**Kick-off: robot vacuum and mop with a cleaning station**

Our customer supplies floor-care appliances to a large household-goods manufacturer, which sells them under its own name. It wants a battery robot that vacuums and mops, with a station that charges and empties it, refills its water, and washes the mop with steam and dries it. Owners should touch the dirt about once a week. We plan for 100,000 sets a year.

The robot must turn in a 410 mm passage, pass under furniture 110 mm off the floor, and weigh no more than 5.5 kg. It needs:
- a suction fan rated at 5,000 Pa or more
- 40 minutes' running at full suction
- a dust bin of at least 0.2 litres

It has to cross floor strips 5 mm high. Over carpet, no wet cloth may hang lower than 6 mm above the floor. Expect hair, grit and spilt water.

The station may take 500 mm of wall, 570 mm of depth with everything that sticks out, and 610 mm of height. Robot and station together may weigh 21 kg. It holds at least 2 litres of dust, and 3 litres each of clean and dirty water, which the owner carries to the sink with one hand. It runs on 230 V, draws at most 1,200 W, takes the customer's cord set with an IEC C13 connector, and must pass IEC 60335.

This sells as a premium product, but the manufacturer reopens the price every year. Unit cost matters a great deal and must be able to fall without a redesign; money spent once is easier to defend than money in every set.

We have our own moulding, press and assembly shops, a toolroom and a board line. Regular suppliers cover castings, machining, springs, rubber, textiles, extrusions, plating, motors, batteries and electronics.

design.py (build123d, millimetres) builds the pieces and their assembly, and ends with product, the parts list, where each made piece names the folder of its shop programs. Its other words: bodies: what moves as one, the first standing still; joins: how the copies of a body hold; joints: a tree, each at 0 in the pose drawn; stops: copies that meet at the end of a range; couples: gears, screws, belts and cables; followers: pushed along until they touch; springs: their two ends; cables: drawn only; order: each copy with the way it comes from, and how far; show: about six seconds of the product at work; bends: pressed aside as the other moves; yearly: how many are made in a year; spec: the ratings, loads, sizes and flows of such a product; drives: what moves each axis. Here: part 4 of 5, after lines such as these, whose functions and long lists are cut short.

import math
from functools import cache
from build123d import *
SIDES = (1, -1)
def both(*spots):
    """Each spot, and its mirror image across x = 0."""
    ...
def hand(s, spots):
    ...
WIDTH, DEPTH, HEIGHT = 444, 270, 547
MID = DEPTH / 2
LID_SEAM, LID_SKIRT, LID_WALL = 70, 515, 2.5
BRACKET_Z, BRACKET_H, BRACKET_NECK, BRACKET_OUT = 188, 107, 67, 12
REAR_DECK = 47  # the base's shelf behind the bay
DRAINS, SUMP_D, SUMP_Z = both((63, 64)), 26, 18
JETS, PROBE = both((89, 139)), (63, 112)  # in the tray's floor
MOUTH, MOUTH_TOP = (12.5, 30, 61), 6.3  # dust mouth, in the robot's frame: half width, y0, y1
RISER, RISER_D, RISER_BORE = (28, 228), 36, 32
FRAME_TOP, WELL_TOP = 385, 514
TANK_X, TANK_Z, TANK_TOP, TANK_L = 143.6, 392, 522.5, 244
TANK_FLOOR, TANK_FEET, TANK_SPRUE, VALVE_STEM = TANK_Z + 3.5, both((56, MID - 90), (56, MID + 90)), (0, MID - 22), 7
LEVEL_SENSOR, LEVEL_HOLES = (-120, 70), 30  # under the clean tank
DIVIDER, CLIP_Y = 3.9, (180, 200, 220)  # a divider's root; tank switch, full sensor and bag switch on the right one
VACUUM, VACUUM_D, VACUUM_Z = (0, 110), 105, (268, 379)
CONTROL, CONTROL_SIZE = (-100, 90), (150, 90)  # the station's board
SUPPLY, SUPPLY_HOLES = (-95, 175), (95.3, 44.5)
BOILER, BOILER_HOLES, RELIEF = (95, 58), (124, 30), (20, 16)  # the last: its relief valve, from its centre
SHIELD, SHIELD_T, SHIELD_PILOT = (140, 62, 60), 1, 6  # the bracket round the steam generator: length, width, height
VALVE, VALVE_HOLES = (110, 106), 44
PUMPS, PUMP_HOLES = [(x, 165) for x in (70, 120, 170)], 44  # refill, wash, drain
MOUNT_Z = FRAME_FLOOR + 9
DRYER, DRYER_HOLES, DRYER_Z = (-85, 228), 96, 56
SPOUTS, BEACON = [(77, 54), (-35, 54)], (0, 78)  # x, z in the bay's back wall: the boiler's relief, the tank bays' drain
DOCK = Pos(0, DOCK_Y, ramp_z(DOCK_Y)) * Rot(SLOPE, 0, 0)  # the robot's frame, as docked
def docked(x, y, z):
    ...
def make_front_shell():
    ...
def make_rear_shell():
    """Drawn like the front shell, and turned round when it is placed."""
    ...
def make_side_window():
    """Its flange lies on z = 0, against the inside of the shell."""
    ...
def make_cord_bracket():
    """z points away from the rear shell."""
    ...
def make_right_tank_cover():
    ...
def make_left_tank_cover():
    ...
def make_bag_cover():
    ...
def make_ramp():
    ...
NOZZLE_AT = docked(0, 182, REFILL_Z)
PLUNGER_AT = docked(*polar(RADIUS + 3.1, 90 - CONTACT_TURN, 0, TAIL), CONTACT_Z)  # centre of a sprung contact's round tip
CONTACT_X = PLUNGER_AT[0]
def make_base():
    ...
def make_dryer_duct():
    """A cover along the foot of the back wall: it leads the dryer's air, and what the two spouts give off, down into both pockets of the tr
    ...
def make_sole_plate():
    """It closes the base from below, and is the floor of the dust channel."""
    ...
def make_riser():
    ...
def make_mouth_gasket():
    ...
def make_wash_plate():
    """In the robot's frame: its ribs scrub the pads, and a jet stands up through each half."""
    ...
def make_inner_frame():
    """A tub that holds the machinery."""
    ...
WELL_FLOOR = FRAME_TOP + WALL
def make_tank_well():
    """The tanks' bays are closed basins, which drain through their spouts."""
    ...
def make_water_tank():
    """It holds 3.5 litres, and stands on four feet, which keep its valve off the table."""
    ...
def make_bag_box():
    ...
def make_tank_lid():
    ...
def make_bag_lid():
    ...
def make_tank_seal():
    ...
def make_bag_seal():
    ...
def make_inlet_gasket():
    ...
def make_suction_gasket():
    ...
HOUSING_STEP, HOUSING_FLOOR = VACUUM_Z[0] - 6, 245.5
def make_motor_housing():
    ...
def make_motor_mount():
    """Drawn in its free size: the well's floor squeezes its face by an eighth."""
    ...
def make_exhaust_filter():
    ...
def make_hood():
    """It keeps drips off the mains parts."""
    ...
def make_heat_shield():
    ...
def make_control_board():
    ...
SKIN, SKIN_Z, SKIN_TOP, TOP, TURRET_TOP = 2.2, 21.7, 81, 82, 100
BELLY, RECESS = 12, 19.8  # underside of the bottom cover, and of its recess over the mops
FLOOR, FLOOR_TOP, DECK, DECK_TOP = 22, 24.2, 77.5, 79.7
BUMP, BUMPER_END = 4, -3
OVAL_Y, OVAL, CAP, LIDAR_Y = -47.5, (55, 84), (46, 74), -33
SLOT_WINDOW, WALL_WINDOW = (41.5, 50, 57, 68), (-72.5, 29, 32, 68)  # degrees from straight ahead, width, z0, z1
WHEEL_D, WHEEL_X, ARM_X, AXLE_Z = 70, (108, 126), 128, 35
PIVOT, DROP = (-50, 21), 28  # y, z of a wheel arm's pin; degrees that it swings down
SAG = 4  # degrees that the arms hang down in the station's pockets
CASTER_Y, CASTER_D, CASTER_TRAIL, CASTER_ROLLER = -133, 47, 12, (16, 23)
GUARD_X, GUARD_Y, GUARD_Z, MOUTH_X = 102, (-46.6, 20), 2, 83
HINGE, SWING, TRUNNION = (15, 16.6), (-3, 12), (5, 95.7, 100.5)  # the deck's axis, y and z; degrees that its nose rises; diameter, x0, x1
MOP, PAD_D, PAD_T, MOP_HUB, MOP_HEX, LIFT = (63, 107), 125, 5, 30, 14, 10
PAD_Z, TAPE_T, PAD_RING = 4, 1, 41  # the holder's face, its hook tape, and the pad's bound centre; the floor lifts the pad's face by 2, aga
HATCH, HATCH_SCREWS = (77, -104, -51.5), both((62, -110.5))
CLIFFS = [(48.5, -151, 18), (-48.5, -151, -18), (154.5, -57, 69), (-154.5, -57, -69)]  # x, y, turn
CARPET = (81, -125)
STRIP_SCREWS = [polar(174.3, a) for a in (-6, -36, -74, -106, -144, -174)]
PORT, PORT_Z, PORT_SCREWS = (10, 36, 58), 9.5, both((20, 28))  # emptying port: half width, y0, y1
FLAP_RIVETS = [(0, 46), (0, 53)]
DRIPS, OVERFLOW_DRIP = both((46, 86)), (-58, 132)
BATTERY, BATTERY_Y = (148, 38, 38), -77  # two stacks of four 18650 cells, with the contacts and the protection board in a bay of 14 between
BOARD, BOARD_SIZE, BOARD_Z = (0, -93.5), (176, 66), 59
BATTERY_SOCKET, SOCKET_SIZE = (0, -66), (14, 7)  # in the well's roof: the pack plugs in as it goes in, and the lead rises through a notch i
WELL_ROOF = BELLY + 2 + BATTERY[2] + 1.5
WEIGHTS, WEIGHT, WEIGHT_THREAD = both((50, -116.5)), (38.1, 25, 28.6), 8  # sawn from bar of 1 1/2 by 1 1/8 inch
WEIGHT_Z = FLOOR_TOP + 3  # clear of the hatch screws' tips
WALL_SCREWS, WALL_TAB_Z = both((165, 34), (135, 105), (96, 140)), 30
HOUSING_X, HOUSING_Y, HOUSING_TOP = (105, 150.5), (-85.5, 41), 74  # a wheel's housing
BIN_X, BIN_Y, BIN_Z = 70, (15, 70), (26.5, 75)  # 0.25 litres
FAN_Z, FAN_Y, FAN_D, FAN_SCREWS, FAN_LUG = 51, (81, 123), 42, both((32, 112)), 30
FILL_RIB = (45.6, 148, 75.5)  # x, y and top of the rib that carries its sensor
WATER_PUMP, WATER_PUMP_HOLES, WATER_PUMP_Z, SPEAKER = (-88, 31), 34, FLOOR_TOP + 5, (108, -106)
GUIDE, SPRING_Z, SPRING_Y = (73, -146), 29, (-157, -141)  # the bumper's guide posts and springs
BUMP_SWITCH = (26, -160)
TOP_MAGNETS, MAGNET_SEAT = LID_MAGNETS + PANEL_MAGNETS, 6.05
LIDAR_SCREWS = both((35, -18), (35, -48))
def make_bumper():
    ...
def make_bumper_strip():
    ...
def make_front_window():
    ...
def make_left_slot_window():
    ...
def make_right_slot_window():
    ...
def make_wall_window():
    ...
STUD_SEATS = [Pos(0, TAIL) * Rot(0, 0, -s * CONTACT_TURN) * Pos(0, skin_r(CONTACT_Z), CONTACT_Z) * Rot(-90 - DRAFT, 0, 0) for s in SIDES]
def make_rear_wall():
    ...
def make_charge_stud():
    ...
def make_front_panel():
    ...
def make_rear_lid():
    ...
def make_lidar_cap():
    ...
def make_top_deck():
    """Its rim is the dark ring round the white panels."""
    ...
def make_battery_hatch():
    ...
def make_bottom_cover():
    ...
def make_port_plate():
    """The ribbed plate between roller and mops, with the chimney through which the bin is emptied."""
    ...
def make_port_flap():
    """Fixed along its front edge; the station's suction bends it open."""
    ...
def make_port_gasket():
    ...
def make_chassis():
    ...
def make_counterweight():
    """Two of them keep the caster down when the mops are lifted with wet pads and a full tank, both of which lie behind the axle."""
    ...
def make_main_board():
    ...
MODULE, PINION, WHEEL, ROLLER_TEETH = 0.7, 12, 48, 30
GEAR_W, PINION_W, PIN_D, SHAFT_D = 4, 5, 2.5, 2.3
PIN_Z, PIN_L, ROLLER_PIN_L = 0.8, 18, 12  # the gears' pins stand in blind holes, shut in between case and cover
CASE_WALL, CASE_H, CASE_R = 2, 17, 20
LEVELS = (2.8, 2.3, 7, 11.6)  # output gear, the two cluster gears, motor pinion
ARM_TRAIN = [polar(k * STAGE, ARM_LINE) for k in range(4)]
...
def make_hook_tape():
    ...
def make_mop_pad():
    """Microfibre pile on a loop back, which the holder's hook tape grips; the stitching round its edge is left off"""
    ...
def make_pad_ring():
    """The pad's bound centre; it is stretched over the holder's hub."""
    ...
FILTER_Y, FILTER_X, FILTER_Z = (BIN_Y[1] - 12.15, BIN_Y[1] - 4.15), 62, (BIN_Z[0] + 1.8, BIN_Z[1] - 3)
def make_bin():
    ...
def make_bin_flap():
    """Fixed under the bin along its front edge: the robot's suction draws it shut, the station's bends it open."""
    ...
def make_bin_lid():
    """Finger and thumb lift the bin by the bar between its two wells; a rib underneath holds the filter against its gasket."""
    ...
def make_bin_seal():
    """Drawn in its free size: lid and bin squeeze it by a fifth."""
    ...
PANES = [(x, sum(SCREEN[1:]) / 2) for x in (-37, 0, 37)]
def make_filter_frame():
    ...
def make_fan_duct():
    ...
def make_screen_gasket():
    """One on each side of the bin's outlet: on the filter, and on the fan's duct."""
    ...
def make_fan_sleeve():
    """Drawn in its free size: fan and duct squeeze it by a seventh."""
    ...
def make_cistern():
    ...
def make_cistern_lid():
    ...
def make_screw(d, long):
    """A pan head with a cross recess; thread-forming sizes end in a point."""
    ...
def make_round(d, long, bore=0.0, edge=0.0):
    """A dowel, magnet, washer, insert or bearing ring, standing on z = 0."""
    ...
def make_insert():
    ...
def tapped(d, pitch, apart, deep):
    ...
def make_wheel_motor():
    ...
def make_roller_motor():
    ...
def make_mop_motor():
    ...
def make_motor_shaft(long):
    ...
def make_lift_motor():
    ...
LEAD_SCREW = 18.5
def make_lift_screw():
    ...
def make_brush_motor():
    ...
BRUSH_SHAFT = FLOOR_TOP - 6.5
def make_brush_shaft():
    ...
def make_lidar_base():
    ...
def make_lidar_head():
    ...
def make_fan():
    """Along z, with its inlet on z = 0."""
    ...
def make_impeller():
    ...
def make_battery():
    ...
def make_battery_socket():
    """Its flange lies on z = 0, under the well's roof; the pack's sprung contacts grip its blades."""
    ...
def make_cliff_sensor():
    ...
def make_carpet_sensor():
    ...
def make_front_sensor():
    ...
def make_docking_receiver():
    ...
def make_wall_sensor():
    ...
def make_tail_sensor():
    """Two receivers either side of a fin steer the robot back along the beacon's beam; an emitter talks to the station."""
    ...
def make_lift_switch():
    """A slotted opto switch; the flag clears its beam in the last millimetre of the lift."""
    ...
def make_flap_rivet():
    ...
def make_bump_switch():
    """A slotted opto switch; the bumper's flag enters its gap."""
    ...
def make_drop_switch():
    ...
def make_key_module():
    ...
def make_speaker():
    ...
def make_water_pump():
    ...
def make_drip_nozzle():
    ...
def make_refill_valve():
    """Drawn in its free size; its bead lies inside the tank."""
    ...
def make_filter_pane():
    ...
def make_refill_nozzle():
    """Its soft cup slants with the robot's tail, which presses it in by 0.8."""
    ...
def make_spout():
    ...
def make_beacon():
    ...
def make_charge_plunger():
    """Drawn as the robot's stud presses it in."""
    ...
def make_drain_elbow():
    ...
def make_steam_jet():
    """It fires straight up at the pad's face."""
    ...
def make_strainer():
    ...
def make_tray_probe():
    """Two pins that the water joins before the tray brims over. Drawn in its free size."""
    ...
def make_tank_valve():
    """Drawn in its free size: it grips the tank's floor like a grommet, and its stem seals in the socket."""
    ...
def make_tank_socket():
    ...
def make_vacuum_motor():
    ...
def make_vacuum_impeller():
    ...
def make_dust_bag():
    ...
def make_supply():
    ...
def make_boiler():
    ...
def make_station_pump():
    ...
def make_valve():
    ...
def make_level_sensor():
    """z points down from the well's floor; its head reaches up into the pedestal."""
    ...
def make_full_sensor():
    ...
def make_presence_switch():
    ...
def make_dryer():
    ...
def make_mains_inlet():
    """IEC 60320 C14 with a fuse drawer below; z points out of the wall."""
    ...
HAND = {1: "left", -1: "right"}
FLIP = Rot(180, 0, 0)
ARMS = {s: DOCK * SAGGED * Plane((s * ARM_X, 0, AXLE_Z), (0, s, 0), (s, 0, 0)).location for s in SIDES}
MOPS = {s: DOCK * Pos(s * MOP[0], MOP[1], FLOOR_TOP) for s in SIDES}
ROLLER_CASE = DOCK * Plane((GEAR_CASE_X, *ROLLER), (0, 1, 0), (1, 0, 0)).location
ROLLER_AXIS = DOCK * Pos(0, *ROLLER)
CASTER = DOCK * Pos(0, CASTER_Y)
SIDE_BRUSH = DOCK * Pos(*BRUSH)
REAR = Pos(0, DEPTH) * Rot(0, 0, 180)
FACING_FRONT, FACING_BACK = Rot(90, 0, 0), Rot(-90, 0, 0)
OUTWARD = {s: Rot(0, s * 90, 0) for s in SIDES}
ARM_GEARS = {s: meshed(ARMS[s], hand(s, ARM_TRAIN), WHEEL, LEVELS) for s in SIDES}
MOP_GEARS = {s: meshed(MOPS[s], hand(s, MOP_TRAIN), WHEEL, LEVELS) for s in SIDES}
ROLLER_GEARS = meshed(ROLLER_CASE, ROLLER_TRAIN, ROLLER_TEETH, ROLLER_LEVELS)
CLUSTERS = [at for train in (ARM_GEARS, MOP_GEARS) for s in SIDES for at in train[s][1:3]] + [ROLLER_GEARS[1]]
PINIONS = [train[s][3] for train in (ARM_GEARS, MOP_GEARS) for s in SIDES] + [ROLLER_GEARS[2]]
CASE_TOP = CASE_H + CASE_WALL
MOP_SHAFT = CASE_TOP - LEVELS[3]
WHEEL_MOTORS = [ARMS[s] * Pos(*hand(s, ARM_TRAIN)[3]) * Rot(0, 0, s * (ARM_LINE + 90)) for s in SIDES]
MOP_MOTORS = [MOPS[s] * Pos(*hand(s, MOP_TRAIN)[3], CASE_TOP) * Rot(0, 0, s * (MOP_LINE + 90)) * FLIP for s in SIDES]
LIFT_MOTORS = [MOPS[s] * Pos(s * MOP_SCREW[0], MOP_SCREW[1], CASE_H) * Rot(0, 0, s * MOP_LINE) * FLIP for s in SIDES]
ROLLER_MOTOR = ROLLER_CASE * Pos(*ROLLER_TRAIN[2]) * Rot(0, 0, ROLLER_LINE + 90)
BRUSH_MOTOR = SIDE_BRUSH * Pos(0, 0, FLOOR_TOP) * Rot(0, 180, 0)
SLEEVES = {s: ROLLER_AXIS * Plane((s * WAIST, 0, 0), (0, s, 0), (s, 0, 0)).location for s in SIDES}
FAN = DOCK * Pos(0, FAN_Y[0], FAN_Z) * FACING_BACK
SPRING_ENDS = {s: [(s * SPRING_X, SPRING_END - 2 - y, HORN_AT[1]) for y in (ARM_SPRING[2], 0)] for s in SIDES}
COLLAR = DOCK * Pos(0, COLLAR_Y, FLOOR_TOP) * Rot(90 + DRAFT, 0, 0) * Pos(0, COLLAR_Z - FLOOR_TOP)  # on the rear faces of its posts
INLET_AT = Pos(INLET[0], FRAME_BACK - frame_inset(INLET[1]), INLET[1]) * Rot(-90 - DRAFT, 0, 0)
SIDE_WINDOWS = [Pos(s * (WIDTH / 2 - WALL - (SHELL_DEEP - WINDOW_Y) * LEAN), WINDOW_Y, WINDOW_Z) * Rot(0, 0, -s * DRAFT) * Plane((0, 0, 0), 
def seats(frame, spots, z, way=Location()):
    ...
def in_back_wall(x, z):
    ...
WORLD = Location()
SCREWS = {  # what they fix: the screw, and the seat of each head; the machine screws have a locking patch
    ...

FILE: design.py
    "rear wall": ("Screw 2.9x9.5", seats(DOCK, WALL_SCREWS, WALL_TAB_Z + 2.2)),
    "fan duct": ("Screw 2.9x9.5", seats(DOCK, FAN_SCREWS, FAN_LUG + 2.33)),
    "lidar": ("Screw 2.9x9.5", seats(DOCK, LIDAR_SCREWS, DECK - 8, FLIP)),
    **{f"{HAND[s]} arm": ("Screw 2.2x6.5", seats(ARMS[s], hand(s, ARM_SCREWS), CASE_TOP - 0.8)) for s in SIDES},
    **{f"{HAND[s]} mop case": ("Screw 2.2x6.5", seats(MOPS[s], hand(s, MOP_SCREWS), CASE_TOP)) for s in SIDES},
    "roller case": ("Screw 2.2x6.5", seats(ROLLER_CASE, ROLLER_SCREWS, ROLLER_CASE_H + CASE_WALL - 0.8)),
    "strip": ("Screw 2.2x6.5", seats(DOCK, STRIP_SCREWS, SKIN_Z - 2.1, FLIP)),
    "cutter": ("Screw 2.2x6.5", [DOCK * Pos(0, CUTTER_Y, CUTTER_Z + CUTTER_T)]),
    **{f"{HAND[s]} wheel motor": ("Screw M2.5x5", seats(at, both((8.5, 0)), CASE_WALL)) for s, at in zip(SIDES, WHEEL_MOTORS)},
    **{f"{HAND[s]} mop motor": ("Screw M2.5x5", seats(at, both((8.5, 0)), CASE_WALL)) for s, at in zip(SIDES, MOP_MOTORS)},
    "roller motor": ("Screw M2.5x5", seats(ROLLER_MOTOR, both((8, 0)), CASE_WALL)),
    **{f"{HAND[s]} lift motor": ("Screw M1.6x3", seats(at, both((4.5, 0)), LIFT_SEAT)) for s, at in zip(SIDES, LIFT_MOTORS)},
    "brush motor": ("Screw M2x5", seats(BRUSH_MOTOR, both((5.5, 0)), FLOOR_TOP - FLOOR)),
    "counterweights": ("Screw M4x12", seats(DOCK, WEIGHTS, FLOOR, FLIP)),
    "brush": ("Screw M2x5", [SIDE_BRUSH * Pos(0, 0, 5) * FLIP]),
}


def screw_places(kind):
    return [at for name, places in SCREWS.values() if name == kind for at in places]


def screws(*labels):
    """The names of the screws that fix these things."""
    names, count = [], {}
    for label, (kind, places) in SCREWS.items():
        first = count.get(kind, 0)
        count[kind] = first + len(places)
        names += [f"{kind}-{first + k + 1}" for k in range(len(places)) if label in labels]
    return names


def placed(piece, places):
    return [at * piece for at in places]


if __name__ == "__main__":
    assembly = Compound(children=[
        make_base(),  # Base-1
        make_ramp(),  # Ramp-1
        make_sole_plate(),  # Sole plate-1
        DOCK * Pos(0, 0, MOUTH_TOP) * make_mouth_gasket(),  # Mouth gasket-1
        DOCK * make_wash_plate(),  # Wash plate-1
        *placed(make_drain_elbow(), seats(WORLD, DRAINS, 0)),  # Drain elbow
        in_back_wall(0, NOZZLE_AT[2]) * make_refill_nozzle(),  # Refill nozzle-1
        *placed(make_steam_jet(), seats(WORLD, JETS, 0)),  # Steam jet
        *placed(make_strainer(), seats(WORLD, DRAINS, SUMP_Z)),  # Strainer
        Pos(*PROBE) * make_tray_probe(),  # Tray probe-1
        *placed(make_spout(), [in_back_wall(*at) for at in SPOUTS]),  # Spout
        make_dryer_duct(),  # Dryer duct-1
        in_back_wall(*BEACON) * make_beacon(),  # Beacon-1
        *placed(make_charge_plunger(), [in_back_wall(s * CONTACT_X, PLUNGER_AT[2]) for s in SIDES]),  # Charge plunger
        Pos(*DRYER, REAR_DECK) * make_dryer(),  # Dryer-1
        make_inner_frame(),  # Inner frame-1
        Pos(*RISER, REAR_DECK) * make_riser(),  # Riser-1
        Pos(*CONTROL, MOUNT_Z) * make_control_board(),  # Control board-1
        Pos(*SUPPLY, MOUNT_Z) * make_supply(),  # Supply-1
        make_hood(),  # Hood-1
        Pos(*BOILER, MOUNT_Z) * make_heat_shield(),  # Heat shield-1
        Pos(*BOILER, MOUNT_Z + SHIELD_T) * make_boiler(),  # Steam generator-1
        Pos(*VALVE, MOUNT_Z) * make_valve(),  # Valve-1
        *placed(make_station_pump(), seats(WORLD, PUMPS, MOUNT_Z)),  # Station pump
        INLET_AT * make_mains_inlet(),  # Mains inlet-1
        make_tank_well(),  # Tank well-1
        make_motor_housing(),  # Motor housing-1
        Pos(*VACUUM, HOUSING_FLOOR) * make_exhaust_filter(),  # Exhaust filter-1
        *placed(make_motor_mount(), [Pos(*VACUUM, HOUSING_STEP), Pos(*VACUUM, FRAME_TOP) * FLIP]),  # Motor mount
        Pos(*VACUUM, VACUUM_Z[0]) * make_vacuum_motor(),  # Vacuum motor-1
        Pos(*VACUUM, VACUUM_Z[0]) * make_vacuum_impeller(),  # Vacuum impeller-1
        *placed(make_tank_socket(), seats(WORLD, both((TANK_X, MID)), FRAME_TOP)),  # Tank socket
        Pos(*RISER, WELL_FLOOR) * make_inlet_gasket(),  # Inlet gasket-1
        Pos(*VACUUM, WELL_FLOOR) * make_suction_gasket(),  # Suction gasket-1
        *placed(make_water_tank(), [Pos(s * TANK_X, 0) for s in SIDES]),  # Water tank
        *placed(make_tank_valve(), seats(WORLD, both((TANK_X, MID)), TANK_FLOOR)),  # Tank valve
        *placed(make_tank_lid(), [Pos(s * TANK_X, 0) for s in SIDES]),  # Tank lid
        *placed(make_tank_seal(), [Pos(s * TANK_X, 0) for s in SIDES]),  # Tank seal
        Pos(*LEVEL_SENSOR, FRAME_TOP) * FLIP * make_level_sensor(),  # Level sensor-1
        *placed(make_full_sensor(), [Pos(LID_SEAM, CLIP_Y[1], WELL_TOP), DOCK * Pos(*FILL_RIB) * Rot(0, 0, 180)]),  # Full sensor
        *placed(make_presence_switch(), [Pos(LID_SEAM, CLIP_Y[0], WELL_TOP), Pos(LID_SEAM, CLIP_Y[2], WELL_TOP) * Rot(0, 0, 180)]),  # Presence switch
        make_bag_box(),  # Bag box-1
        make_bag_lid(),  # Bag lid-1
        make_bag_seal(),  # Bag seal-1
        make_dust_bag(),  # Dust bag-1
        make_right_tank_cover(),  # Right tank cover-1
        make_left_tank_cover(),  # Left tank cover-1
        make_bag_cover(),  # Bag cover-1
        make_front_shell(),  # Front shell-1
        REAR * make_rear_shell(),  # Rear shell-1
        *placed(make_side_window(), SIDE_WINDOWS),  # Side window
        Pos(0, DEPTH, BRACKET_Z) * FACING_BACK * make_cord_bracket(),  # Cord bracket-1
        DOCK * make_chassis(),  # Chassis-1
        DOCK * make_bottom_cover(),  # Bottom cover-1
        DOCK * make_battery_hatch(),  # Battery hatch-1
        DOCK * Pos(0, BATTERY_Y, BELLY + 2 + BATTERY[2] / 2) * make_battery(),  # Battery-1
        DOCK * Pos(*BATTERY_SOCKET, WELL_ROOF) * make_battery_socket(),  # Battery socket-1
        *placed(make_counterweight(), seats(DOCK, WEIGHTS, WEIGHT_Z)),  # Counterweight
        DOCK * make_port_plate(),  # Port plate-1
        DOCK * Pos(0, 0, PORT_Z + 0.1) * make_port_flap(),  # Port flap-1
        *placed(make_flap_rivet(), seats(DOCK, FLAP_RIVETS, PORT_Z + 0.1)),  # Flap rivet
        DOCK * Pos(0, 0, BIN_Z[0] - 1.5) * make_port_gasket(),  # Port gasket-1
        DOCK * make_rear_wall(),  # Rear wall-1
        *placed(make_charge_stud(), [DOCK * at for at in STUD_SEATS]),  # Charge stud
        DOCK * make_refill_valve(),  # Refill valve-1
        DOCK * make_tail_sensor(),  # Tail sensor-1
        DOCK * make_top_deck(),  # Top deck-1
        DOCK * make_front_panel(),  # Front panel-1
        DOCK * make_key_module(),  # Key module-1
        DOCK * make_rear_lid(),  # Rear lid-1
        DOCK * make_lidar_cap(),  # Lidar cap-1
        DOCK * make_lidar_base(),  # Lidar base-1
        DOCK * make_lidar_head(),  # Lidar head-1
        DOCK * make_bumper(),  # Bumper-1
        DOCK * make_bumper_strip(),  # Bumper strip-1

        DOCK * make_front_window(),  # Front window-1
        DOCK * make_front_sensor(),  # Front sensor-1
        DOCK * make_left_slot_window(),  # Left slot window-1
        DOCK * make_right_slot_window(),  # Right slot window-1
        *placed(make_docking_receiver(), [DOCK * Rot(0, 0, s * SLOT_WINDOW[0]) for s in SIDES]),  # Docking receiver
        DOCK * make_wall_window(),  # Wall window-1
        DOCK * Rot(0, 0, WALL_WINDOW[0]) * make_wall_sensor(),  # Wall sensor-1
        *placed(make_bumper_spring(), seats(DOCK, both((GUIDE[0], SPRING_Y[0])), SPRING_Z, FACING_BACK)),  # Bumper spring
        *placed(make_bump_switch(), seats(DOCK, both(BUMP_SWITCH), 0)),  # Bump switch
        *placed(make_cliff_sensor(), [DOCK * Pos(x, y) * Rot(0, 0, turn) for x, y, turn in CLIFFS]),  # Cliff sensor
        DOCK * Pos(*CARPET) * make_carpet_sensor(),  # Carpet sensor-1
        DOCK * Pos(*SPEAKER) * make_speaker(),  # Speaker-1
        DOCK * Pos(*BOARD, BOARD_Z) * make_main_board(),  # Main board-1
        CASTER * make_caster_fork(),  # Caster fork-1
        CASTER * Pos(0, CASTER_TRAIL, CASTER_ROLLER[0] / 2) * OUTWARD[1] * make_caster_roller(),  # Caster roller-1
        CASTER * Pos(-14, CASTER_TRAIL, CASTER_ROLLER[0] / 2) * OUTWARD[1] * make_round(3, 28, edge=0.3),  # Caster axle-1
        CASTER * Pos(0, 0, 40.2) * make_round(9, 0.8, 3.2),  # Caster washer-1
        DOCK * make_left_wheel_housing(),  # Left wheel housing-1
        DOCK * make_right_wheel_housing(),  # Right wheel housing-1
        ARMS[1] * make_left_wheel_arm(),  # Left wheel arm-1
        ARMS[-1] * make_right_wheel_arm(),  # Right wheel arm-1
        ARMS[1] * make_left_arm_cover(),  # Left arm cover-1
        ARMS[-1] * make_right_arm_cover(),  # Right arm cover-1
        *placed(make_round(4, 45, edge=0.4), [DOCK * Pos(s * (HOUSING_X[0] + 0.25), *PIVOT) * OUTWARD[s] for s in SIDES]),  # Pivot pin
        *placed(make_arm_spring(), [DOCK * Pos(*SPRING_ENDS[s][0]) * FACING_BACK for s in SIDES]),  # Arm spring
        *placed(make_drop_switch(), seats(DOCK, both(DROP_SWITCH), 0)),  # Drop switch
        *placed(make_wheel_motor(), WHEEL_MOTORS),  # Wheel motor
        *placed(make_motor_shaft(LEVELS[3] + PINION_W), [at * Pos(0, 0, -LEVELS[3]) for at in PINIONS[:2]]),  # Wheel motor shaft
        *placed(make_axle_gear(), ARMS.values()),  # Axle gear
        *placed(make_round(16, 5, 11, 0.3), [at * Pos(0, 0, -5) for at in ARMS.values()]),  # Axle bearing outer
        *placed(make_round(10.6, 5, 8), [at * Pos(0, 0, -5) for at in ARMS.values()]),  # Axle bearing inner
        *placed(make_wheel_hub(), ARMS.values()),  # Wheel hub
        *placed(make_tyre(), ARMS.values()),  # Tyre
        *placed(make_cluster_gear(), CLUSTERS),  # Cluster gear
        *placed(make_motor_pinion(), PINIONS),  # Motor pinion
        *placed(make_round(PIN_D, PIN_L, edge=0.25), [at for s in SIDES for at in seats(ARMS[s], hand(s, ARM_TRAIN[:3]), PIN_Z)] + [at for s in SIDES for at in seats(MOPS[s], hand(s, MOP_TRAIN[1:3]), PIN_Z)]),  # Gear pin
        MOPS[1] * make_left_mop_case(),  # Left mop case-1
        MOPS[-1] * make_right_mop_case(),  # Right mop case-1
        MOPS[1] * make_left_mop_cover(),  # Left mop cover-1
        MOPS[-1] * make_right_mop_cover(),  # Right mop cover-1
        *placed(make_mop_motor(), MOP_MOTORS),  # Mop motor
        *placed(make_motor_shaft(MOP_SHAFT), [at * Pos(0, 0, MOP_SHAFT) * Rot(0, 180, 0) for at in PINIONS[2:4]]),  # Mop motor shaft
        *placed(make_mop_gear(), MOPS.values()),  # Mop gear
        *placed(make_round(32, 7, 24.3, 0.3), [at * Pos(0, 0, -7) for at in MOPS.values()]),  # Mop bearing outer
        *placed(make_round(23.8, 7, 20), [at * Pos(0, 0, -7) for at in MOPS.values()]),  # Mop bearing inner
        *placed(make_mop_holder(), seats(DOCK, both(MOP), 0)),  # Mop holder
        *placed(make_hook_tape(), seats(DOCK, both(MOP), PAD_Z - TAPE_T)),  # Hook tape
        *placed(make_mop_pad(), seats(DOCK, both(MOP), PAD_Z - TAPE_T - PAD_T)),  # Mop pad
        *placed(make_pad_ring(), seats(DOCK, both(MOP), PAD_Z - TAPE_T - PAD_T + 1)),  # Pad ring
        *placed(make_lift_motor(), LIFT_MOTORS),  # Lift motor
        *placed(make_lift_screw(), LIFT_MOTORS),  # Lift screw
        *placed(make_insert(), [at for s in SIDES for at in seats(MOPS[s], hand(s, [MOP_SCREW]), NUT_TOP - FLOOR_TOP)]),  # Lift nut
        *placed(make_round(ROD_D, 50, edge=0.4), seats(DOCK, on_mops(MOP_RODS[0]), ROD_SEAT)),  # Mast
        *placed(make_round(ROD_D, 35, edge=0.4), seats(DOCK, on_mops(MOP_RODS[1]), ROD_SEAT)),  # Guide rod
        *placed(make_round(*BUSH, ROD_D + 0.03, 0.3), [at for z in (ROD_BOSS + 0.3, MAST_TOP - BUSH[1]) for at in seats(DOCK, on_mops(MOP_RODS[0]), z)]),  # Mast bush
        *placed(make_lift_switch(), seats(DOCK, on_mops(LIFT_SWITCH), 0, Rot(0, 0, 90))),  # Lift switch
        *placed(make_round(6, 2, edge=0.2), [at * Pos(0, 0, z) for z in (LEVELS[0], LEVELS[0] - 2) for at in MOPS.values()] + seats(DOCK, TOP_MAGNETS, DECK_TOP - 2) + seats(DOCK, TOP_MAGNETS, DECK_TOP - 4.1)),  # Magnet
        DOCK * make_roller_deck(),  # Roller deck-1
        COLLAR * Pos(0, 0, -2) * make_throat_collar(),  # Throat collar-1
        COLLAR * Pos(0, 0, -8) * make_throat_gasket(),  # Throat gasket-1
        ROLLER_CASE * make_roller_gear_case(),  # Roller gear case-1
        ROLLER_CASE * make_roller_gear_cover(),  # Roller gear cover-1
        ROLLER_CASE * make_roller_gear(),  # Roller gear-1
        ROLLER_CASE * Pos(*ROLLER_TRAIN[1], PIN_Z) * make_round(PIN_D, ROLLER_PIN_L, edge=0.25),  # Roller gear pin-1
        ROLLER_CASE * Pos(0, 0, -5) * make_round(21, 5, 15.3, 0.3),  # Roller bearing outer-1
        ROLLER_CASE * Pos(0, 0, -5) * make_round(14.9, 5, 12),  # Roller bearing inner-1
        ROLLER_MOTOR * make_roller_motor(),  # Roller motor-1
        PINIONS[4] * Pos(0, 0, -ROLLER_LEVELS[2]) * make_motor_shaft(ROLLER_LEVELS[2] + PINION_W),  # Roller motor shaft-1
        ROLLER_AXIS * make_roller_core(),  # Roller core-1
        SLEEVES[1] * make_left_sleeve(),  # Left sleeve-1
        SLEEVES[-1] * make_right_sleeve(),  # Right sleeve-1
        *placed(make_left_bristles(), [SLEEVES[1] * Rot(0, 0, turn) for turn in (0, 180)]),  # Left bristles
        *placed(make_right_bristles(), [SLEEVES[-1] * Rot(0, 0, turn) for turn in (0, 180)]),  # Right bristles
        ROLLER_AXIS * Pos(IDLE_CAP[0], 0) * OUTWARD[1] * make_idle_cap(),  # Idle cap-1
        DOCK * make_guard(),  # Guard-1
        *placed(make_guard_lip(), [DOCK * Pos(x, LIP_Y + 0.02) * FACING_FRONT for x in (0, -MOUTH_X - 3)]),  # Guard lip
        DOCK * make_latch(),  # Latch-1
        DOCK * Pos(*LATCH_SPRING_AT) * OUTWARD[1] * make_latch_spring(),  # Latch spring-1
        *placed(make_round(8, 0.8, 2.7), seats(DOCK, LATCH_PEGS, LATCH_PEG_TOP)),  # Latch washer
        DOCK * Pos(0, CUTTER_Y, CUTTER_Z) * make_cutter(),  # Cutter-1
        BRUSH_MOTOR * make_brush_motor(),  # Brush motor-1
        BRUSH_MOTOR * make_brush_shaft(),  # Brush shaft-1
        SIDE_BRUSH * make_brush_hub(),  # Brush hub-1
        *placed(make_tuft(), [SIDE_BRUSH * tuft_frame(turn) for turn in TUFT_TURNS]),  # Tuft
        DOCK * make_bin(),  # Bin-1
        DOCK * make_bin_lid(),  # Bin lid-1
        DOCK * Pos(0, 0, BIN_Z[1] - 2.4) * make_bin_seal(),  # Bin seal-1
        DOCK * Pos(0, 0, BIN_Z[0] - 1) * make_bin_flap(),  # Bin flap-1
        DOCK * make_filter_frame(),  # Filter frame-1
        *placed(make_filter_pane(), [DOCK * Pos(x, FILTER_Y[0], z) * FACING_BACK for x, z in PANES]),  # Filter pane
        DOCK * make_fan_duct(),  # Fan duct-1
        *placed(make_screen_gasket(), [DOCK * Pos(0, y) * FACING_FRONT for y in (BIN_Y[1] + 1.8, FILTER_Y[1] + 3)]),  # Screen gasket
        FAN * Pos(0, 0, -1) * make_fan_sleeve(),  # Fan sleeve-1
        FAN * make_fan(),  # Fan-1
        FAN * make_impeller(),  # Impeller-1
        DOCK * make_cistern(),  # Robot tank-1
        DOCK * make_cistern_lid(),  # Robot tank lid-1
        DOCK * Pos(*WATER_PUMP, WATER_PUMP_Z) * make_water_pump(),  # Water pump-1
        *placed(make_drip_nozzle(), seats(DOCK, DRIPS + [OVERFLOW_DRIP], 0)),  # Drip nozzle
        *placed(make_screw(3.5, 16), screw_places("Screw 3.5x16")),  # Screw 3.5x16
        *placed(make_screw(3.5, 13), screw_places("Screw 3.5x13")),  # Screw 3.5x13
        *placed(make_screw(2.9, 13), screw_places("Screw 2.9x13")),  # Screw 2.9x13
        *placed(make_screw(2.9, 9.5), screw_places("Screw 2.9x9.5")),  # Screw 2.9x9.5
        *placed(make_screw(2.2, 6.5), screw_places("Screw 2.2x6.5")),  # Screw 2.2x6.5
        *placed(make_screw(4, 12), screw_places("Screw M4x12")),  # Screw M4x12
        *placed(make_screw(2.5, 5), screw_places("Screw M2.5x5")),  # Screw M2.5x5
        *placed(make_screw(2, 5), screw_places("Screw M2x5")),  # Screw M2x5
        *placed(make_screw(1.6, 3), screw_places("Screw M1.6x3")),  # Screw M1.6x3
    ])


# ---------------------------------------------------------------- the product
WHITE, BLACK, DARK, GREY = "#f1f1f1 plastic", "#1d1d1e plastic", "#2e2e30 plastic", "#55575a plastic"


def made(material, finish, *names, **more):
    return {name: {"folder": name.lower().replace(" ", "_"), "material": material, "finish": finish, **more} for name in names}


def bought(name, sold_as, material, finish, grams, **more):
    return {name: {"bought": sold_as, "material": material, "finish": finish, "grams": grams, **more}}


def two_parts(names, sold_as, grams, finish="zinc steel", threads=(None, None), material="steel"):
    return {name: {"bought": sold_as, "material": material, "finish": finish, "grams": g, **({"threads": t} if t else {})} for name, g, t in zip(names, grams, threads)}


PIECES = {
    **made("PC-ABS V0", WHITE, "Front shell", "Rear shell"),
    **made("ABS", WHITE, "Cord bracket"),
    **made("ABS", DARK, "Ramp", "Right tank cover", "Left tank cover", "Bag cover"),
    **made("PP-GF30", DARK, "Base", "Sole plate", "Tank well", "Dryer duct"),
    **made("PP-GF30", GREY, "Bag box", "Bag lid"),
    **made("PC-ABS V0", BLACK, "Inner frame", "Hood"),
    **made("PBT-GF30 V0", BLACK, "Motor housing"),
    **made("ABS", BLACK, "Chassis", "Battery hatch", "Port plate", "Top deck", "Left wheel housing", "Right wheel housing", "Roller deck", "Throat collar", "Guard", "Fan duct", "Filter frame", "Wheel hub"),
    **made("PA6-GF30", BLACK, "Left wheel arm", "Right wheel arm", "Left arm cover", "Right arm cover", "Left mop case", "Right mop case", "Left mop cover", "Right mop cover", "Roller gear case", "Roller gear cover", "Roller core", "Mop holder"),
    **made("PC-ABS", WHITE, "Bumper", "Rear wall", "Front panel", "Rear lid", "Lidar cap"),
    **made("PC-ABS", BLACK, "Bumper strip", "Bottom cover"),
    **made("PC", "#121214 plastic", "Front window", "Left slot window", "Right slot window", "Wall window", "Side window"),
    **made("PC", "clear", "Bin", "Bin lid"),
    **made("PP", GREY, "Wash plate", "Tank lid"),
    **made("silicone", GREY, "Tank seal", "Bag seal", "Bin seal"),
    **made("mild steel S235", "zinc steel", "Counterweight"),
    **made("galvanised steel DX51D", "zinc steel", "Heat shield"),
    **made("PP", "#dfe4e8 plastic", "Water tank", "Robot tank", "Robot tank lid"),
    **made("PVC", GREY, "Riser"),
    **made("acetal (POM)", "white plastic", "Cluster gear", "Motor pinion", "Axle gear", "Roller gear"),
    **made("PA6", "white plastic", "Mop gear"),
    **made("acetal (POM)", BLACK, "Idle cap", "Latch"),
    **made("PA6", BLACK, "Caster fork", "Caster roller", "Brush hub"),
    **made("TPE", "#3c3d40 plastic", "Tyre"),
    **made("rubber EPDM", GREY, "Left sleeve", "Right sleeve"),
    **made("rubber EPDM", "black rubber", "Motor mount", "Fan sleeve"),
    **made("rubber", "black rubber", "Port flap", "Bin flap", "Guard lip"),
    **made("foam", "black rubber", "Mouth gasket", "Inlet gasket", "Suction gasket", "Exhaust filter", "Port gasket", "Throat gasket", "Screen gasket"),
    **made("fabric", "#c9c6c4 plastic", "Mop pad", "Pad ring"),
    **made("fabric", BLACK, "Hook tape"),
    **made("stainless steel 420", "steel", "Cutter"),
    **made("brass C260", "nickel", "Charge stud"),
    **made("stainless steel 304", "steel", "Arm spring", "Bumper spring", "Latch spring"),
    **made("FR4", "green circuit board", "Main board", "Control board"),
    **two_parts(("Wheel motor", "Wheel motor shaft"), "brushed DC motor 370, 14.4 V, 5200 rpm, 8 mN m, with Hall encoder", (57, 0.7), threads=(tapped(2.5, 0.45, 17, 4), None)),
    **two_parts(("Roller motor", "Roller motor shaft"), "brushed DC motor 385, 14.4 V, 11000 rpm, 10 mN m", (76, 0.55), threads=(tapped(2.5, 0.45, 16, 4), None)),
    **two_parts(("Mop motor", "Mop motor shaft"), "brushless DC motor 32 x 18 with driver, 14.4 V, 10900 rpm, 5 mN m", (49, 0.4), threads=(tapped(2.5, 0.45, 17, 4), None)),
    **two_parts(("Lift motor", "Lift screw"), "micro gear motor N20 with M3 lead screw, 12 V, 600 rpm, 10 mN m", (8.5, 1.5), threads=(tapped(1.6, 0.35, 9, 2), [{"male": True, "d": 3, "pitch": 0.5, "from": [0, 0, 1], "to": [0, 0, LEAD_SCREW]}])),
    **two_parts(("Brush motor", "Brush shaft"), "spur gear motor 16 mm, 14.4 V, 200 rpm, 0.04 N m", (24, 2), threads=(tapped(2, 0.4, 11, 3.8), [{"male": False, "d": 2, "pitch": 0.4, "from": [0, 0, BRUSH_SHAFT], "to": [0, 0, BRUSH_SHAFT - 5.5]}])),
    **two_parts(("Lidar base", "Lidar head"), "time-of-flight lidar with brushless motor, 5 V 1 W, 6 turns a second", (38, 14), BLACK, material="PC"),
    **two_parts(("Fan", "Impeller"), "brushless suction fan motor with inverter, 14.4 V 40 W, 6000 Pa", (135, 12), BLACK, material="PA6-GF30"),
    **two_parts(("Vacuum motor", "Vacuum impeller"), "through-flow vacuum motor 230 V 1000 W with thermal cut-out", (1150, 90)),
    **bought("Battery", "lithium-ion battery pack 4S2P 18650, 14.4 V 5 Ah, with protection board and thermistor", "steel", "#2a62b8 plastic", 410),
    **bought("Battery socket", "blade socket for a battery pack, three poles, 10 A, snap-in", "PA6", BLACK, 2),
    **bought("Cliff sensor", "infrared cliff sensor 3.3 V", "PC", BLACK, 3),
    **bought("Carpet sensor", "ultrasonic carpet sensor 3.3 V", "aluminium", GREY, 4),
    **bought("Front sensor", "time-of-flight obstacle sensor 3.3 V", "PC", BLACK, 10),
    **bought("Docking receiver", "infrared docking receiver 3.3 V", "PC", BLACK, 2),
    **bought("Wall sensor", "infrared wall distance sensor 3.3 V", "PC", BLACK, 3),
    **bought("Bump switch", "slotted opto switch 3.3 V", "PC", BLACK, 1),
    **bought("Lift switch", "slotted opto switch 3.3 V", "PC", BLACK, 1),
    **bought("Tail sensor", "infrared docking module, two receivers and an emitter, 3.3 V", "PC", BLACK, 5),
    **bought("Drop switch", "reflective opto switch 3.3 V", "PC", BLACK, 1),
    **bought("Key module", "capacitive touch module, two keys, 3.3 V", "FR4", "green circuit board", 3),
    **bought("Speaker", "loudspeaker 28 mm, 8 ohm, 0.5 W", "steel", "zinc steel", 5.5),
    **bought("Water pump", "peristaltic dosing pump, two channels, 12 V 2 W", "steel", GREY, 55),
    **bought("Drip nozzle", "snap-in drip nozzle with 3 mm barb", "PP", GREY, 0.4),
    **bought("Refill valve", "push-in duckbill check valve", "silicone", GREY, 1.5),
    **bought("Filter pane", "pleated HEPA filter pack", "paper", "white plastic", 2),
    **bought("Tuft", "nylon bristle tuft", "PA6", GREY, 0.4, flexible=True),
    **bought("Left bristles", "nylon bristle strip, right-hand spiral", "PA6", BLACK, 1, flexible=True),
    **bought("Right bristles", "nylon bristle strip, left-hand spiral", "PA6", BLACK, 1, flexible=True),
    **bought("Caster washer", "large washer M3, 9 x 0.8", "steel", "zinc steel", 0.35),
    **bought("Latch washer", "large washer M2.5, 8 x 0.8", "steel", "zinc steel", 0.3),
    **bought("Mast bush", "oiled sintered bronze bush 4 x 7 x 3", "sintered bronze", "bronze", 0.55),
    **bought("Flap rivet", "push-in rivet 3 mm", "PA6", GREY, 0.03),
    **bought("Caster axle", "knurled pin 3 x 28, knurled at one end", "steel", "zinc steel", 1.5),
    **bought("Drain elbow", "push-in drain elbow for 4 mm hose", "silicone", GREY, 1),
    **bought("Refill nozzle", "snap-in refill cup for 4 mm hose", "silicone", GREY, 3),
    **bought("Steam jet", "push-in jet elbow for steam and water, for 4 mm hose", "silicone", GREY, 2),
    **bought("Spout", "snap-in bulkhead spout for 4 mm hose", "PP", BLACK, 0.6),
    **bought("Strainer", "strainer cup 25 mm with 0.5 mm mesh", "PP", GREY, 0.6),
    **bought("Tray probe", "push-in water probe with two stainless pins, 3.3 V", "silicone", GREY, 1),
    **bought("Beacon", "infrared docking beacon with receiver, 3.3 V", "PC", BLACK, 3),
    **bought("Charge plunger", "spring-loaded charging contact, 24 V 3 A", "brass", "nickel", 12),
    **bought("Dryer", "blower with PTC heater, 24 V 30 W, with thermostat and thermal fuse", "PBT-GF30", BLACK, 190),
    **bought("Supply", "open frame power supply 230 V to 24 V, 3 A, 72 W", "circuit board", "green circuit board", 170),
    **bought("Steam generator", "steam generator 230 V 1100 W in a heat-proof case, with thermostat, thermal fuse and 1.5 bar relief valve", "aluminium", "aluminium", 560),
    **bought("Station pump", "peristaltic water pump 24 V 6 W, 0.3 l a minute", "steel", GREY, 150),
    **bought("Valve", "three-way solenoid valve 24 V 4 W", "steel", GREY, 95),
    **bought("Level sensor", "capacitive water level sensor 3.3 V", "PC", BLACK, 2),
    **bought("Full sensor", "clip-on capacitive water level switch 3.3 V", "PC", BLACK, 1.6),
    **bought("Presence switch", "clip-on reflective opto switch 3.3 V", "PC", BLACK, 1.1),
    **bought("Mains inlet", "IEC appliance inlet C14 with 10 A fuse, snap-in", "PA6", BLACK, 12),
    **bought("Tank socket", "snap-in tank socket for 4 mm hose", "PP", BLACK, 2.5),
    **bought("Tank valve", "self-closing tank valve", "silicone", GREY, 2),
    **bought("Dust bag", "nonwoven dust bag 2.5 l with collar", "fabric", "white plastic", 30),
    **{f"{name} bearing {ring}": {"bought": f"BEARING {size}"} for name, size in (("Axle", 688), ("Mop", 6804), ("Roller", 6801)) for ring in ("outer", "inner")},
    **{name: {"bought": size} for name, size in (("Pivot pin", "ISO2338 4x45"), ("Gear pin", "ISO2338 2.5x18"), ("Roller gear pin", "ISO2338 2.5x12"), ("Guide rod", "ISO2338 4x35"), ("Mast", "ISO2338 4x50"), ("Magnet", "MAGNET 6x2"), ("Lift nut", "INSERT M3x4"))},
    **{kind: {"bought": kind.replace("Screw M", "ISO7045 M").replace("Screw", "TAPPING")} for kind, _ in SCREWS.values()},
}


def n(name, *numbers):
    return [f"{name}-{k}" for k in numbers or (1,)]


def one(*names):
    return [f"{name}-1" for name in names]


def point(place):
    return [round(v, 3) for v in place.position]


def axis(place):
    return [round(v, 6) for v in Plane(place).z_dir]


def way(x, y, z):
    """A direction of the robot's frame."""
    return [round(v, 6) for v in Vector(docked(x, y, z)) - Vector(docked(0, 0, 0))]


UP, DOWN, AHEAD, ASTERN = way(0, 0, 1), way(0, 0, -1), way(0, -1, 0), way(0, 1, 0)
X, Y, Z = ([1, 0, 0], [0, 1, 0], [0, 0, 1])
minus = lambda v: [-c for c in v]
BODIES, JOINTS, JOINS, COUPLES, DRIVES, STOPS, SPRINGS, FOLLOWERS = {"station": []}, [], [], [], [], [], [], []


def joint(name, kind, on, place, copies, **more):
    BODIES[name] = copies
    JOINTS.append({"name": name, "type": kind, "on": on, "moves": name, "at": point(place), "axis": axis(place), **more})


def join(how, piece, *others):
    JOINS.extend([other, piece, how] for other in others)


def gear_train(name, on, places, output, clusters, rotor, first=WHEEL):
    """The gears behind a driven joint, from its output gear to the motor's shaft."""
    drive, wheel, count = name, output, first
    for k, (place, copies) in enumerate(zip(places[1:], [[c] for c in clusters] + [rotor]), 1):
        body = f"{name} rotor" if copies is rotor else f"{name} gear {k}"
        joint(body, "hinge", on, place, copies)
        COUPLES.append({"follows": body, "drive": drive, "ratio": -count / PINION, "between": [copies[0], wheel]})
        drive, wheel, count = body, copies[0], WHEEL
    join("press", *rotor)


def driven(name, stator, rotor, rated, peak, speed, **more):
    DRIVES.append({"joint": name, "by": [stator, rotor], "rated": rated, "peak": peak, "speed": speed, **more})


def put(copies, side, travel=110, **more):
    return {"put": [copies] if isinstance(copies, str) else copies, **({"from": side, "travel": travel} if side else {}), **more}


def drive_in(*labels, travel=80):
    return [put(screws(label), axis(SCREWS[label][1][0]), travel) for label in labels]


def group(name, side, steps, **more):
    return [{"group": name, "steps": steps}, put(f"@{name}", side, **more)]


# the robot on its ramp
TRAVEL, WAY_OUT = 100, 200
IN_LID, IN_PANEL, IN_DECK = n("Magnet", *range(5, 9)), n("Magnet", *range(9, 13)), n("Magnet", *range(13, 21))
ON_CHASSIS = one("Chassis", "Bottom cover", "Battery hatch", "Battery", "Battery socket", "Port plate", "Port flap", "Port gasket", "Rear wall", "Refill valve", "Tail sensor", "Top deck", "Front panel", "Key module", "Rear lid",
                 "Lidar cap", "Lidar base", "Carpet sensor", "Speaker", "Main board", "Left wheel housing", "Right wheel housing", "Throat collar", "Throat gasket",
                 "Brush motor", "Bin", "Bin lid", "Bin seal", "Bin flap", "Filter frame", "Fan duct", "Fan sleeve", "Fan", "Robot tank", "Robot tank lid", "Water pump")
ON_CHASSIS += [c for name in ("Charge stud", "Bumper spring", "Bump switch", "Pivot pin", "Arm spring", "Drop switch", "Lift nut", "Lift switch", "Mast", "Guide rod", "Screen gasket", "Counterweight", "Flap rivet") for c in n(name, 1, 2)]
ON_CHASSIS += n("Cliff sensor", 1, 2, 3, 4) + n("Drip nozzle", 1, 2, 3) + n("Filter pane", 1, 2, 3) + n("Full sensor", 2) + IN_LID + IN_PANEL + IN_DECK
ON_CHASSIS += screws("wheel modules", "water pump", "main board", "deck", "bottom cover", "hatch", "port", "recess", "rear wall", "fan duct", "lidar", "brush motor", "counterweights")
ON_DECK = one("Roller deck", "Roller gear case", "Roller gear cover", "Roller gear pin", "Roller bearing outer", "Roller motor", "Idle cap", "Guard", "Cutter", "Latch spring") + n("Guard lip", 1, 2) + n("Latch washer", 1, 2)
joint("robot", "slide", "station", DOCK * FACING_FRONT, ON_CHASSIS, range=[0, WAY_OUT], lifts_off=True, comes_out=True, after={"left mop lift": LIFT, "right mop lift": LIFT}, holds_by=["Tyre-1", "Base-1"])
joint("brush deck", "hinge", "robot", DOCK * Pos(0, *HINGE) * OUTWARD[-1], ON_DECK + screws("roller drive", "roller case", "cutter", "roller motor", "latch"), range=list(SWING), lifted=True)
FOLLOWERS.append({"joint": "brush deck", "between": ["Guard-1", "Base-1", "Ramp-1"], "toward": -1})
STOPS += [{"joint": "brush deck", "at": at, "between": ["Roller deck-1", stop]} for at, stop in zip(SWING, one("Bottom cover", "Chassis"))]
joint("latch", "slide", "brush deck", DOCK * Pos(0, LATCH_Y, LATCH_Z + 1) * OUTWARD[1], one("Latch"), range=[0, LATCH_TRAVEL])
STOPS += [{"joint": "latch", "at": at, "between": ["Latch-1", "Guard-1"]} for at in (0, LATCH_TRAVEL)]
SPRINGS.append({"copy": "Latch spring-1", "from": ["latch", docked(*LATCH_SPRING_AT)], "to": ["brush deck", docked(LATCH_SPRING_AT[0] + LATCH_SPRING[2], *LATCH_SPRING_AT[1:])]})
joint("bumper", "slide", "robot", DOCK * Pos(0, GUIDE[1], SKIN_Z - 1) * FACING_BACK, one("Bumper", "Bumper strip", "Front window", "Front sensor", "Wall window", "Wall sensor", "Left slot window", "Right slot window") + n("Docking receiver", 1, 2) + screws("strip"), range=[0, BUMP])
STOPS += [{"joint": "bumper", "at": at, "between": ["Bumper strip-1", "Chassis-1"]} for at in (0, BUMP)]
joint("caster", "hinge", "robot", CASTER * Pos(0, 0, 35), one("Caster fork", "Caster axle", "Caster washer") + screws("caster"))
joint("caster roller", "hinge", "caster", CASTER * Pos(0, CASTER_TRAIL, CASTER_ROLLER[0] / 2) * OUTWARD[1], one("Caster roller"))
joint("roller", "hinge", "brush deck", ROLLER_CASE, one("Roller core", "Roller gear", "Roller bearing inner", "Left sleeve", "Right sleeve") + n("Left bristles", 1, 2) + n("Right bristles", 1, 2))
gear_train("roller", "brush deck", ROLLER_GEARS, "Roller gear-1", n("Cluster gear", 9), ["Motor pinion-5", "Roller motor shaft-1"], ROLLER_TEETH)
driven("roller", "Roller motor-1", "Roller motor shaft-1", 0.085, 0.3, 6600)
joint("side brush", "hinge", "robot", SIDE_BRUSH * Pos(0, 0, FLOOR_TOP), one("Brush shaft", "Brush hub") + n("Tuft", 1, 2, 3) + screws("brush"))
driven("side brush", "Brush motor-1", "Brush shaft-1", 0.04, 0.12, 1200)
joint("lidar", "hinge", "robot", DOCK * Pos(0, LIDAR_Y, 72), one("Lidar head"))
driven("lidar", "Lidar base-1", "Lidar head-1", 0.002, 0.005, 2160)
joint("fan", "hinge", "robot", FAN * Pos(0, 0, 20), one("Impeller"))
driven("fan", "Fan-1", "Impeller-1", 0.006, 0.012, 300000)
joint("emptying fan", "hinge", "station", Pos(*VACUUM, VACUUM_Z[0] + 50), one("Vacuum impeller"))
driven("emptying fan", "Vacuum motor-1", "Vacuum impeller-1", 0.18, 0.5, 210000)

WHEEL_STEPS, MOP_STEPS = [], []

for k, s in enumerate(SIDES, 1):
    side, Side, out = HAND[s], HAND[s].title(), [s, 0, 0]
    arm, cover, housing, case, lid_ = (f"{Side} {name}-1" for name in ("wheel arm", "arm cover", "wheel housing", "mop case", "mop cover"))
    own = lambda *names: [f"{name}-{k}" for name in names]
    # a wheel on its sprung arm
    pins, clusters = n("Gear pin", 3 * k - 2, 3 * k - 1, 3 * k), n("Cluster gear", 2 * k - 1, 2 * k)
    joint(f"{side} arm", "hinge", "robot", DOCK * Pos(s * ARM_X, *PIVOT) * OUTWARD[-1], [arm, cover] + own("Wheel motor", "Axle bearing outer") + pins + screws(f"{side} arm", f"{side} wheel motor"), range=[-SAG, DROP - SAG], lifted=True)
    FOLLOWERS.append({"joint": f"{side} arm", "between": [f"Tyre-{k}", "Base-1", "Ramp-1"], "toward": 1})
    STOPS += [{"joint": f"{side} arm", "at": at, "between": [arm, housing]} for at in (-SAG, DROP - SAG)]
    SPRINGS.append({"copy": f"Arm spring-{k}", "from": [f"{side} arm", docked(*SPRING_ENDS[s][0])], "to": ["robot", docked(*SPRING_ENDS[s][1])]})
    SPRINGS.append({"copy": f"Bumper spring-{k}", "from": ["bumper", docked(s * GUIDE[0], SPRING_Y[0], SPRING_Z)], "to": ["robot", docked(s * GUIDE[0], SPRING_Y[1], SPRING_Z)]})
    joint(f"{side} wheel", "hinge", f"{side} arm", ARMS[s], own("Axle gear", "Axle bearing inner", "Wheel hub", "Tyre") + screws(f"{side} hub"))
    gear_train(f"{side} wheel", f"{side} arm", ARM_GEARS[s], f"Axle gear-{k}", clusters, own("Motor pinion", "Wheel motor shaft"))
    driven(f"{side} wheel", *own("Wheel motor", "Wheel motor shaft"), 0.4, 0.65, 480)
    join("glue", arm, f"Axle bearing outer-{k}")
    join("press", arm, *pins[1:])
    join("press", cover, *pins)
    join("press", housing, f"Pivot pin-{k}")
    join("snap", housing, f"Drop switch-{k}")
    join("press", *own("Axle gear", "Axle bearing inner"))
    join("press", *own("Wheel hub", "Tyre"))
    WHEEL_STEPS += group(f"{side} wheel module", UP, [put(housing, None), put(f"Arm spring-{k}", DOWN), *group(f"{side} wheel drive", None, [
        put(arm, None), put(own("Axle bearing outer", "Axle bearing inner"), minus(out)), put(own("Wheel motor", "Wheel motor shaft"), minus(out)), *drive_in(f"{side} wheel motor"), put(pins[1:], out),
        put(f"Axle gear-{k}", out), put(clusters[0], out), put(clusters[1], out), put(f"Motor pinion-{k}", out), *group(f"{side} arm cover", out, [put(cover, None), put(pins[0], minus(out))]), *drive_in(f"{side} arm"),
        *group(f"{side} tyred wheel", minus(out), [put(f"Wheel hub-{k}", None), put(f"Tyre-{k}", minus(out))]), *drive_in(f"{side} hub")], path=[way(0, -8.5, 0), way(0, 0, -90)]), put(f"Pivot pin-{k}", out), put(f"Drop switch-{k}", UP)])
    # a mop on its lifting gear case
    pins, clusters, rods, bushes = n("Gear pin", 5 + 2 * k, 6 + 2 * k), n("Cluster gear", 3 + 2 * k, 4 + 2 * k), own("Mast", "Guide rod"), n("Mast bush", k, k + 2)
    lift = f"{side} mop lift"
    joint(lift, "slide", "robot", MOPS[s] * Pos(*hand(s, MOP_RODS)[0], 22), [case, lid_] + own("Mop motor", "Lift motor", "Mop bearing outer") + pins + bushes + screws(f"{side} mop case", f"{side} mop motor", f"{side} lift motor"), range=[0, LIFT])
    STOPS += [{"joint": lift, "at": 0, "between": [case, "Chassis-1"]}, {"joint": lift, "at": LIFT, "between": [case, "Top deck-1"]}]
    joint(f"{side} lift screw", "hinge", lift, LIFT_MOTORS[k - 1] * FLIP, own("Lift screw"))
    COUPLES.append({"follows": f"{side} lift screw", "drive": lift, "ratio": 360 / 0.5, "between": own("Lift screw", "Lift nut")})
    driven(lift, *own("Lift motor", "Lift screw"), 20, 50, 5)
    joint(f"{side} mop", "hinge", lift, MOPS[s], own("Mop gear", "Mop bearing inner", "Mop holder", "Hook tape", "Mop pad", "Pad ring") + n("Magnet", k, k + 2))
    gear_train(f"{side} mop", lift, MOP_GEARS[s], f"Mop gear-{k}", clusters, [f"Motor pinion-{k + 2}", f"Mop motor shaft-{k}"])
    driven(f"{side} mop", *own("Mop motor", "Mop motor shaft"), 0.25, 0.5, 1020)
    join("glue", case, f"Mop bearing outer-{k}")
    join("press", case, *pins, *bushes)
    join("press", lid_, *pins)
    join("glue", f"Mop gear-{k}", *own("Mop bearing inner", "Magnet"))
    join("glue", f"Mop holder-{k}", f"Magnet-{k + 2}", f"Hook tape-{k}")
    join("press", *own("Mop holder", "Pad ring"))  # the ring centres the pad, and the hook tape above it carries the torque
    join("sew", *own("Pad ring", "Mop pad"))
    join("magnet", f"Magnet-{k}", f"Magnet-{k + 2}")
    join("press", "Chassis-1", *rods)
    join("press", "Chassis-1", f"Lift nut-{k}")  # a knurled insert, sunk in hot
    join("snap", "Chassis-1", *own("Bump switch", "Lift switch", "Drip nozzle"))
    join("press", "Rear wall-1", f"Charge stud-{k}")
    join("glue", f"{Side} slot window-1", "Bumper-1", f"Docking receiver-{k}")
    MOP_STEPS += [put(rods + own("Lift nut", "Lift switch", "Drip nozzle"), UP), *group(f"{side} mop drive", UP, [
        put(case, None), put(own("Mop bearing outer", "Mop bearing inner"), DOWN), put(bushes[0], DOWN), put(bushes[1], UP),
        put(own("Lift motor", "Lift screw"), UP), *drive_in(f"{side} lift motor"), put(pins, UP), put(f"Mop gear-{k}", UP), put(f"Magnet-{k}", DOWN),
        put(clusters[0], UP), put(clusters[1], UP), *group(f"{side} mop cover", UP, [put(lid_, None), put(own("Mop motor", "Mop motor shaft"), UP), *drive_in(f"{side} mop motor"), put(f"Motor pinion-{k + 2}", DOWN)]), *drive_in(f"{side} mop case")])]
    # the station's tanks
    tank_cover = ("Right tank cover-1", "Left tank cover-1")[k - 1]
    joint(("dirty tank", "clean tank")[k - 1], "slide", "station", Pos(s * TANK_X, MID, TANK_Z), own("Water tank", "Tank valve", "Tank lid", "Tank seal") + [tank_cover], range=[0, 160], loose=True)
    join("press", *own("Water tank", "Tank valve", "Tank seal"))
    join("press", *own("Tank lid", "Tank seal"))
    join("snap", f"Water tank-{k}", tank_cover)
    join("snap", "Tank well-1", f"Tank socket-{k}")
    join("clamp", "Tank well-1", f"Presence switch-{k}")
    join("press", "Base-1", *own("Drain elbow", "Steam jet"))
    join("rests", "Base-1", f"Strainer-{k}")
    join("snap", "Base-1", *own("Charge plunger", "Spout"))
    join("glue", "Front shell-1", f"Side window-{k}")
joint("bag box", "slide", "station", Pos(0, MID, TANK_Z), one("Bag box", "Dust bag", "Bag lid", "Bag seal", "Bag cover"), range=[0, 160], loose=True)

join("snap", "Bag box-1", "Bag cover-1")
join("press", "Bag box-1", *one("Dust bag", "Bag seal"))
join("press", "Bag lid-1", "Bag seal-1")
join("snap", "Base-1", "Ramp-1")
join("press", "Base-1", *one("Mouth gasket", "Tray probe"))
join("clamp", "Tank well-1", "Full sensor-1")
join("rests", "Base-1", "Wash plate-1")
join("snap", "Base-1", *one("Refill nozzle", "Beacon"))
join("snap", "Inner frame-1", "Mains inlet-1")
join("press", "Tank well-1", *one("Inlet gasket", "Suction gasket"))
join("press", "Motor housing-1", "Exhaust filter-1")
join("snap", "Chassis-1", *n("Cliff sensor", 1, 2, 3, 4), *one("Carpet sensor", "Battery socket"), "Drip nozzle-3")
join("clamp", "Chassis-1", "Full sensor-2")
join("glue", "Chassis-1", *one("Speaker", "Throat collar"))
join("glue", "Rear wall-1", "Tail sensor-1")
join("press", "Port flap-1", *n("Flap rivet", 1, 2))
join("glue", "Port plate-1", *one("Port flap", "Port gasket"))
join("press", "Refill valve-1", *one("Rear wall", "Robot tank"))
join("glue", "Top deck-1", *one("Lidar cap", "Key module"), *IN_DECK)
join("glue", "Front panel-1", *IN_PANEL)
join("glue", "Rear lid-1", *IN_LID)
JOINS += [[upper, lower, "magnet"] for upper, lower in zip(IN_LID + IN_PANEL, IN_DECK)]
join("glue", "Bumper-1", *one("Front window", "Wall window", "Front sensor"))
join("glue", "Wall window-1", "Wall sensor-1")
join("press", "Caster fork-1", "Caster axle-1")
join("glue", "Throat collar-1", "Throat gasket-1")
join("glue", "Roller gear case-1", "Roller bearing outer-1")
join("press", "Roller gear pin-1", *one("Roller gear case", "Roller gear cover"))
join("press", "Roller gear-1", "Roller bearing inner-1")
join("press", "Roller core-1", *one("Left sleeve", "Right sleeve"))
join("glue", "Left sleeve-1", *n("Left bristles", 1, 2))
join("glue", "Right sleeve-1", *n("Right bristles", 1, 2))
join("glue", "Guard-1", *n("Guard lip", 1, 2))
join("glue", "Brush hub-1", *n("Tuft", 1, 2, 3))
join("press", "Bin seal-1", *one("Bin", "Bin lid"))
join("glue", "Bin-1", "Bin flap-1")
join("glue", "Filter frame-1", *n("Filter pane", 1, 2, 3), "Screen gasket-2")
join("glue", "Fan duct-1", "Screen gasket-1")
join("press", "Fan sleeve-1", *one("Fan", "Fan duct"))
join("weld", "Robot tank-1", "Robot tank lid-1")


def swung_in(y, z, angle):
    """A piece that leaves its place by turning about a line across the robot."""
    return {"at": list(docked(0, y, z)), "axis": X, "angle": angle}


DECK_STEPS = [
    put("Roller deck-1", None),
    *group("roller drive", X, [put("Roller gear case-1", None), put(one("Roller bearing outer", "Roller bearing inner"), minus(X)), put(one("Roller motor", "Roller motor shaft"), minus(X)), *drive_in("roller motor")]),
    *drive_in("roller drive"), put("Roller gear pin-1", X), put("Roller gear-1", X), put("Cluster gear-9", X), put("Motor pinion-5", X), put("Roller gear cover-1", X), *drive_in("roller case"),
    *group("roller", None, [put("Roller core-1", None), put("Left sleeve-1", X), put("Right sleeve-1", minus(X)),
                            *[put(f"{side} bristles-{k}", axis(SLEEVES[s] * Rot(0, 0, s * (10 + TWIST / 2) + 180 * (k - (s > 0))) * OUTWARD[1])) for s, side in ((1, "Left"), (-1, "Right")) for k in (1, 2)],
                            put("Idle cap-1", minus(X))], path=[[-5.2, 0, 0], way(0, 0, -60)]),
    *group("guard", None, [put("Cutter-1", None), put("Guard-1", DOWN), *drive_in("cutter"), put(n("Guard lip", 1, 2), DOWN)], turn=swung_in(GUARD_BAR, TUNNEL_Z, -6), path=[way(0, 2.6, -0.3), way(0, 0, -60)]),
    put("Latch spring-1", None, path=[way(0, 0, 12), way(0, 40, 0)]), put("Latch-1", None, path=[way(0, 0, 12), way(0, 40, 0)]), put(n("Latch washer", 1, 2), UP), *drive_in("latch"),
]
ROBOT_STEPS = [
    put("Chassis-1", None), put(n("Cliff sensor", 1, 2, 3, 4) + n("Bump switch", 1, 2) + one("Carpet sensor", "Speaker") + ["Drip nozzle-3", "Full sensor-2"], UP), put("Battery socket-1", DOWN),
    put(n("Counterweight", 1, 2), UP), *drive_in("counterweights"),
    *group("caster", DOWN, [put("Caster fork-1", None), put("Caster roller-1", DOWN), put("Caster axle-1", X)]), put("Caster washer-1", UP), *drive_in("caster"),
    *group("brush deck", DOWN, DECK_STEPS),
    *group("throat", None, [put("Throat collar-1", None), put("Throat gasket-1", ASTERN)], path=[way(0, 7, 0), way(0, 0, 60)]),
    *WHEEL_STEPS, *drive_in("wheel modules"),
    put(one("Brush motor", "Brush shaft"), UP), *drive_in("brush motor"), *MOP_STEPS,
    *group("fan", UP, [put("Fan duct-1", None), put("Screen gasket-1", AHEAD), put("Fan sleeve-1", ASTERN), put(one("Fan", "Impeller"), ASTERN)]), *drive_in("fan duct"),
    *group("robot tank", UP, [put("Robot tank-1", None), put("Robot tank lid-1", UP)]), put("Water pump-1", UP), *drive_in("water pump"),
    *group("rear wall", UP, [put("Rear wall-1", None), put("Tail sensor-1", AHEAD), *[put(f"Charge stud-{k}", axis(DOCK * at)) for k, at in enumerate(STUD_SEATS, 1)]]), *drive_in("rear wall"), put("Refill valve-1", ASTERN),
    put("Main board-1", UP), *drive_in("main board"), put(n("Bumper spring", 1, 2), AHEAD),
    *group("bumper", AHEAD, [put("Bumper-1", None), put("Front window-1", AHEAD), put("Front sensor-1", ASTERN), put("Wall window-1", X), put("Wall sensor-1", X),
                             put(one("Left slot window", "Right slot window"), ASTERN), put(n("Docking receiver", 1, 2), ASTERN)], travel=210),
    put("Bumper strip-1", DOWN), *drive_in("strip"),
    *group("deck", UP, [put("Top deck-1", None), put(["Key module-1", *IN_DECK], UP), put(one("Lidar base", "Lidar head"), DOWN), *drive_in("lidar"), put("Lidar cap-1", UP)]), *drive_in("deck"),
    put("Bottom cover-1", DOWN), *drive_in("bottom cover", "recess"), put("Battery-1", DOWN),
    put("Battery hatch-1", None, turn=swung_in(HATCH[2] + 0.2, BELLY + 2, 6), path=[way(0, -3.3, -0.3), way(0, 0, -40)]), *drive_in("hatch"),
    *group("port", DOWN, [put("Port plate-1", None), put("Port flap-1", DOWN), put(n("Flap rivet", 1, 2), DOWN)]), *drive_in("port"), put("Port gasket-1", UP),
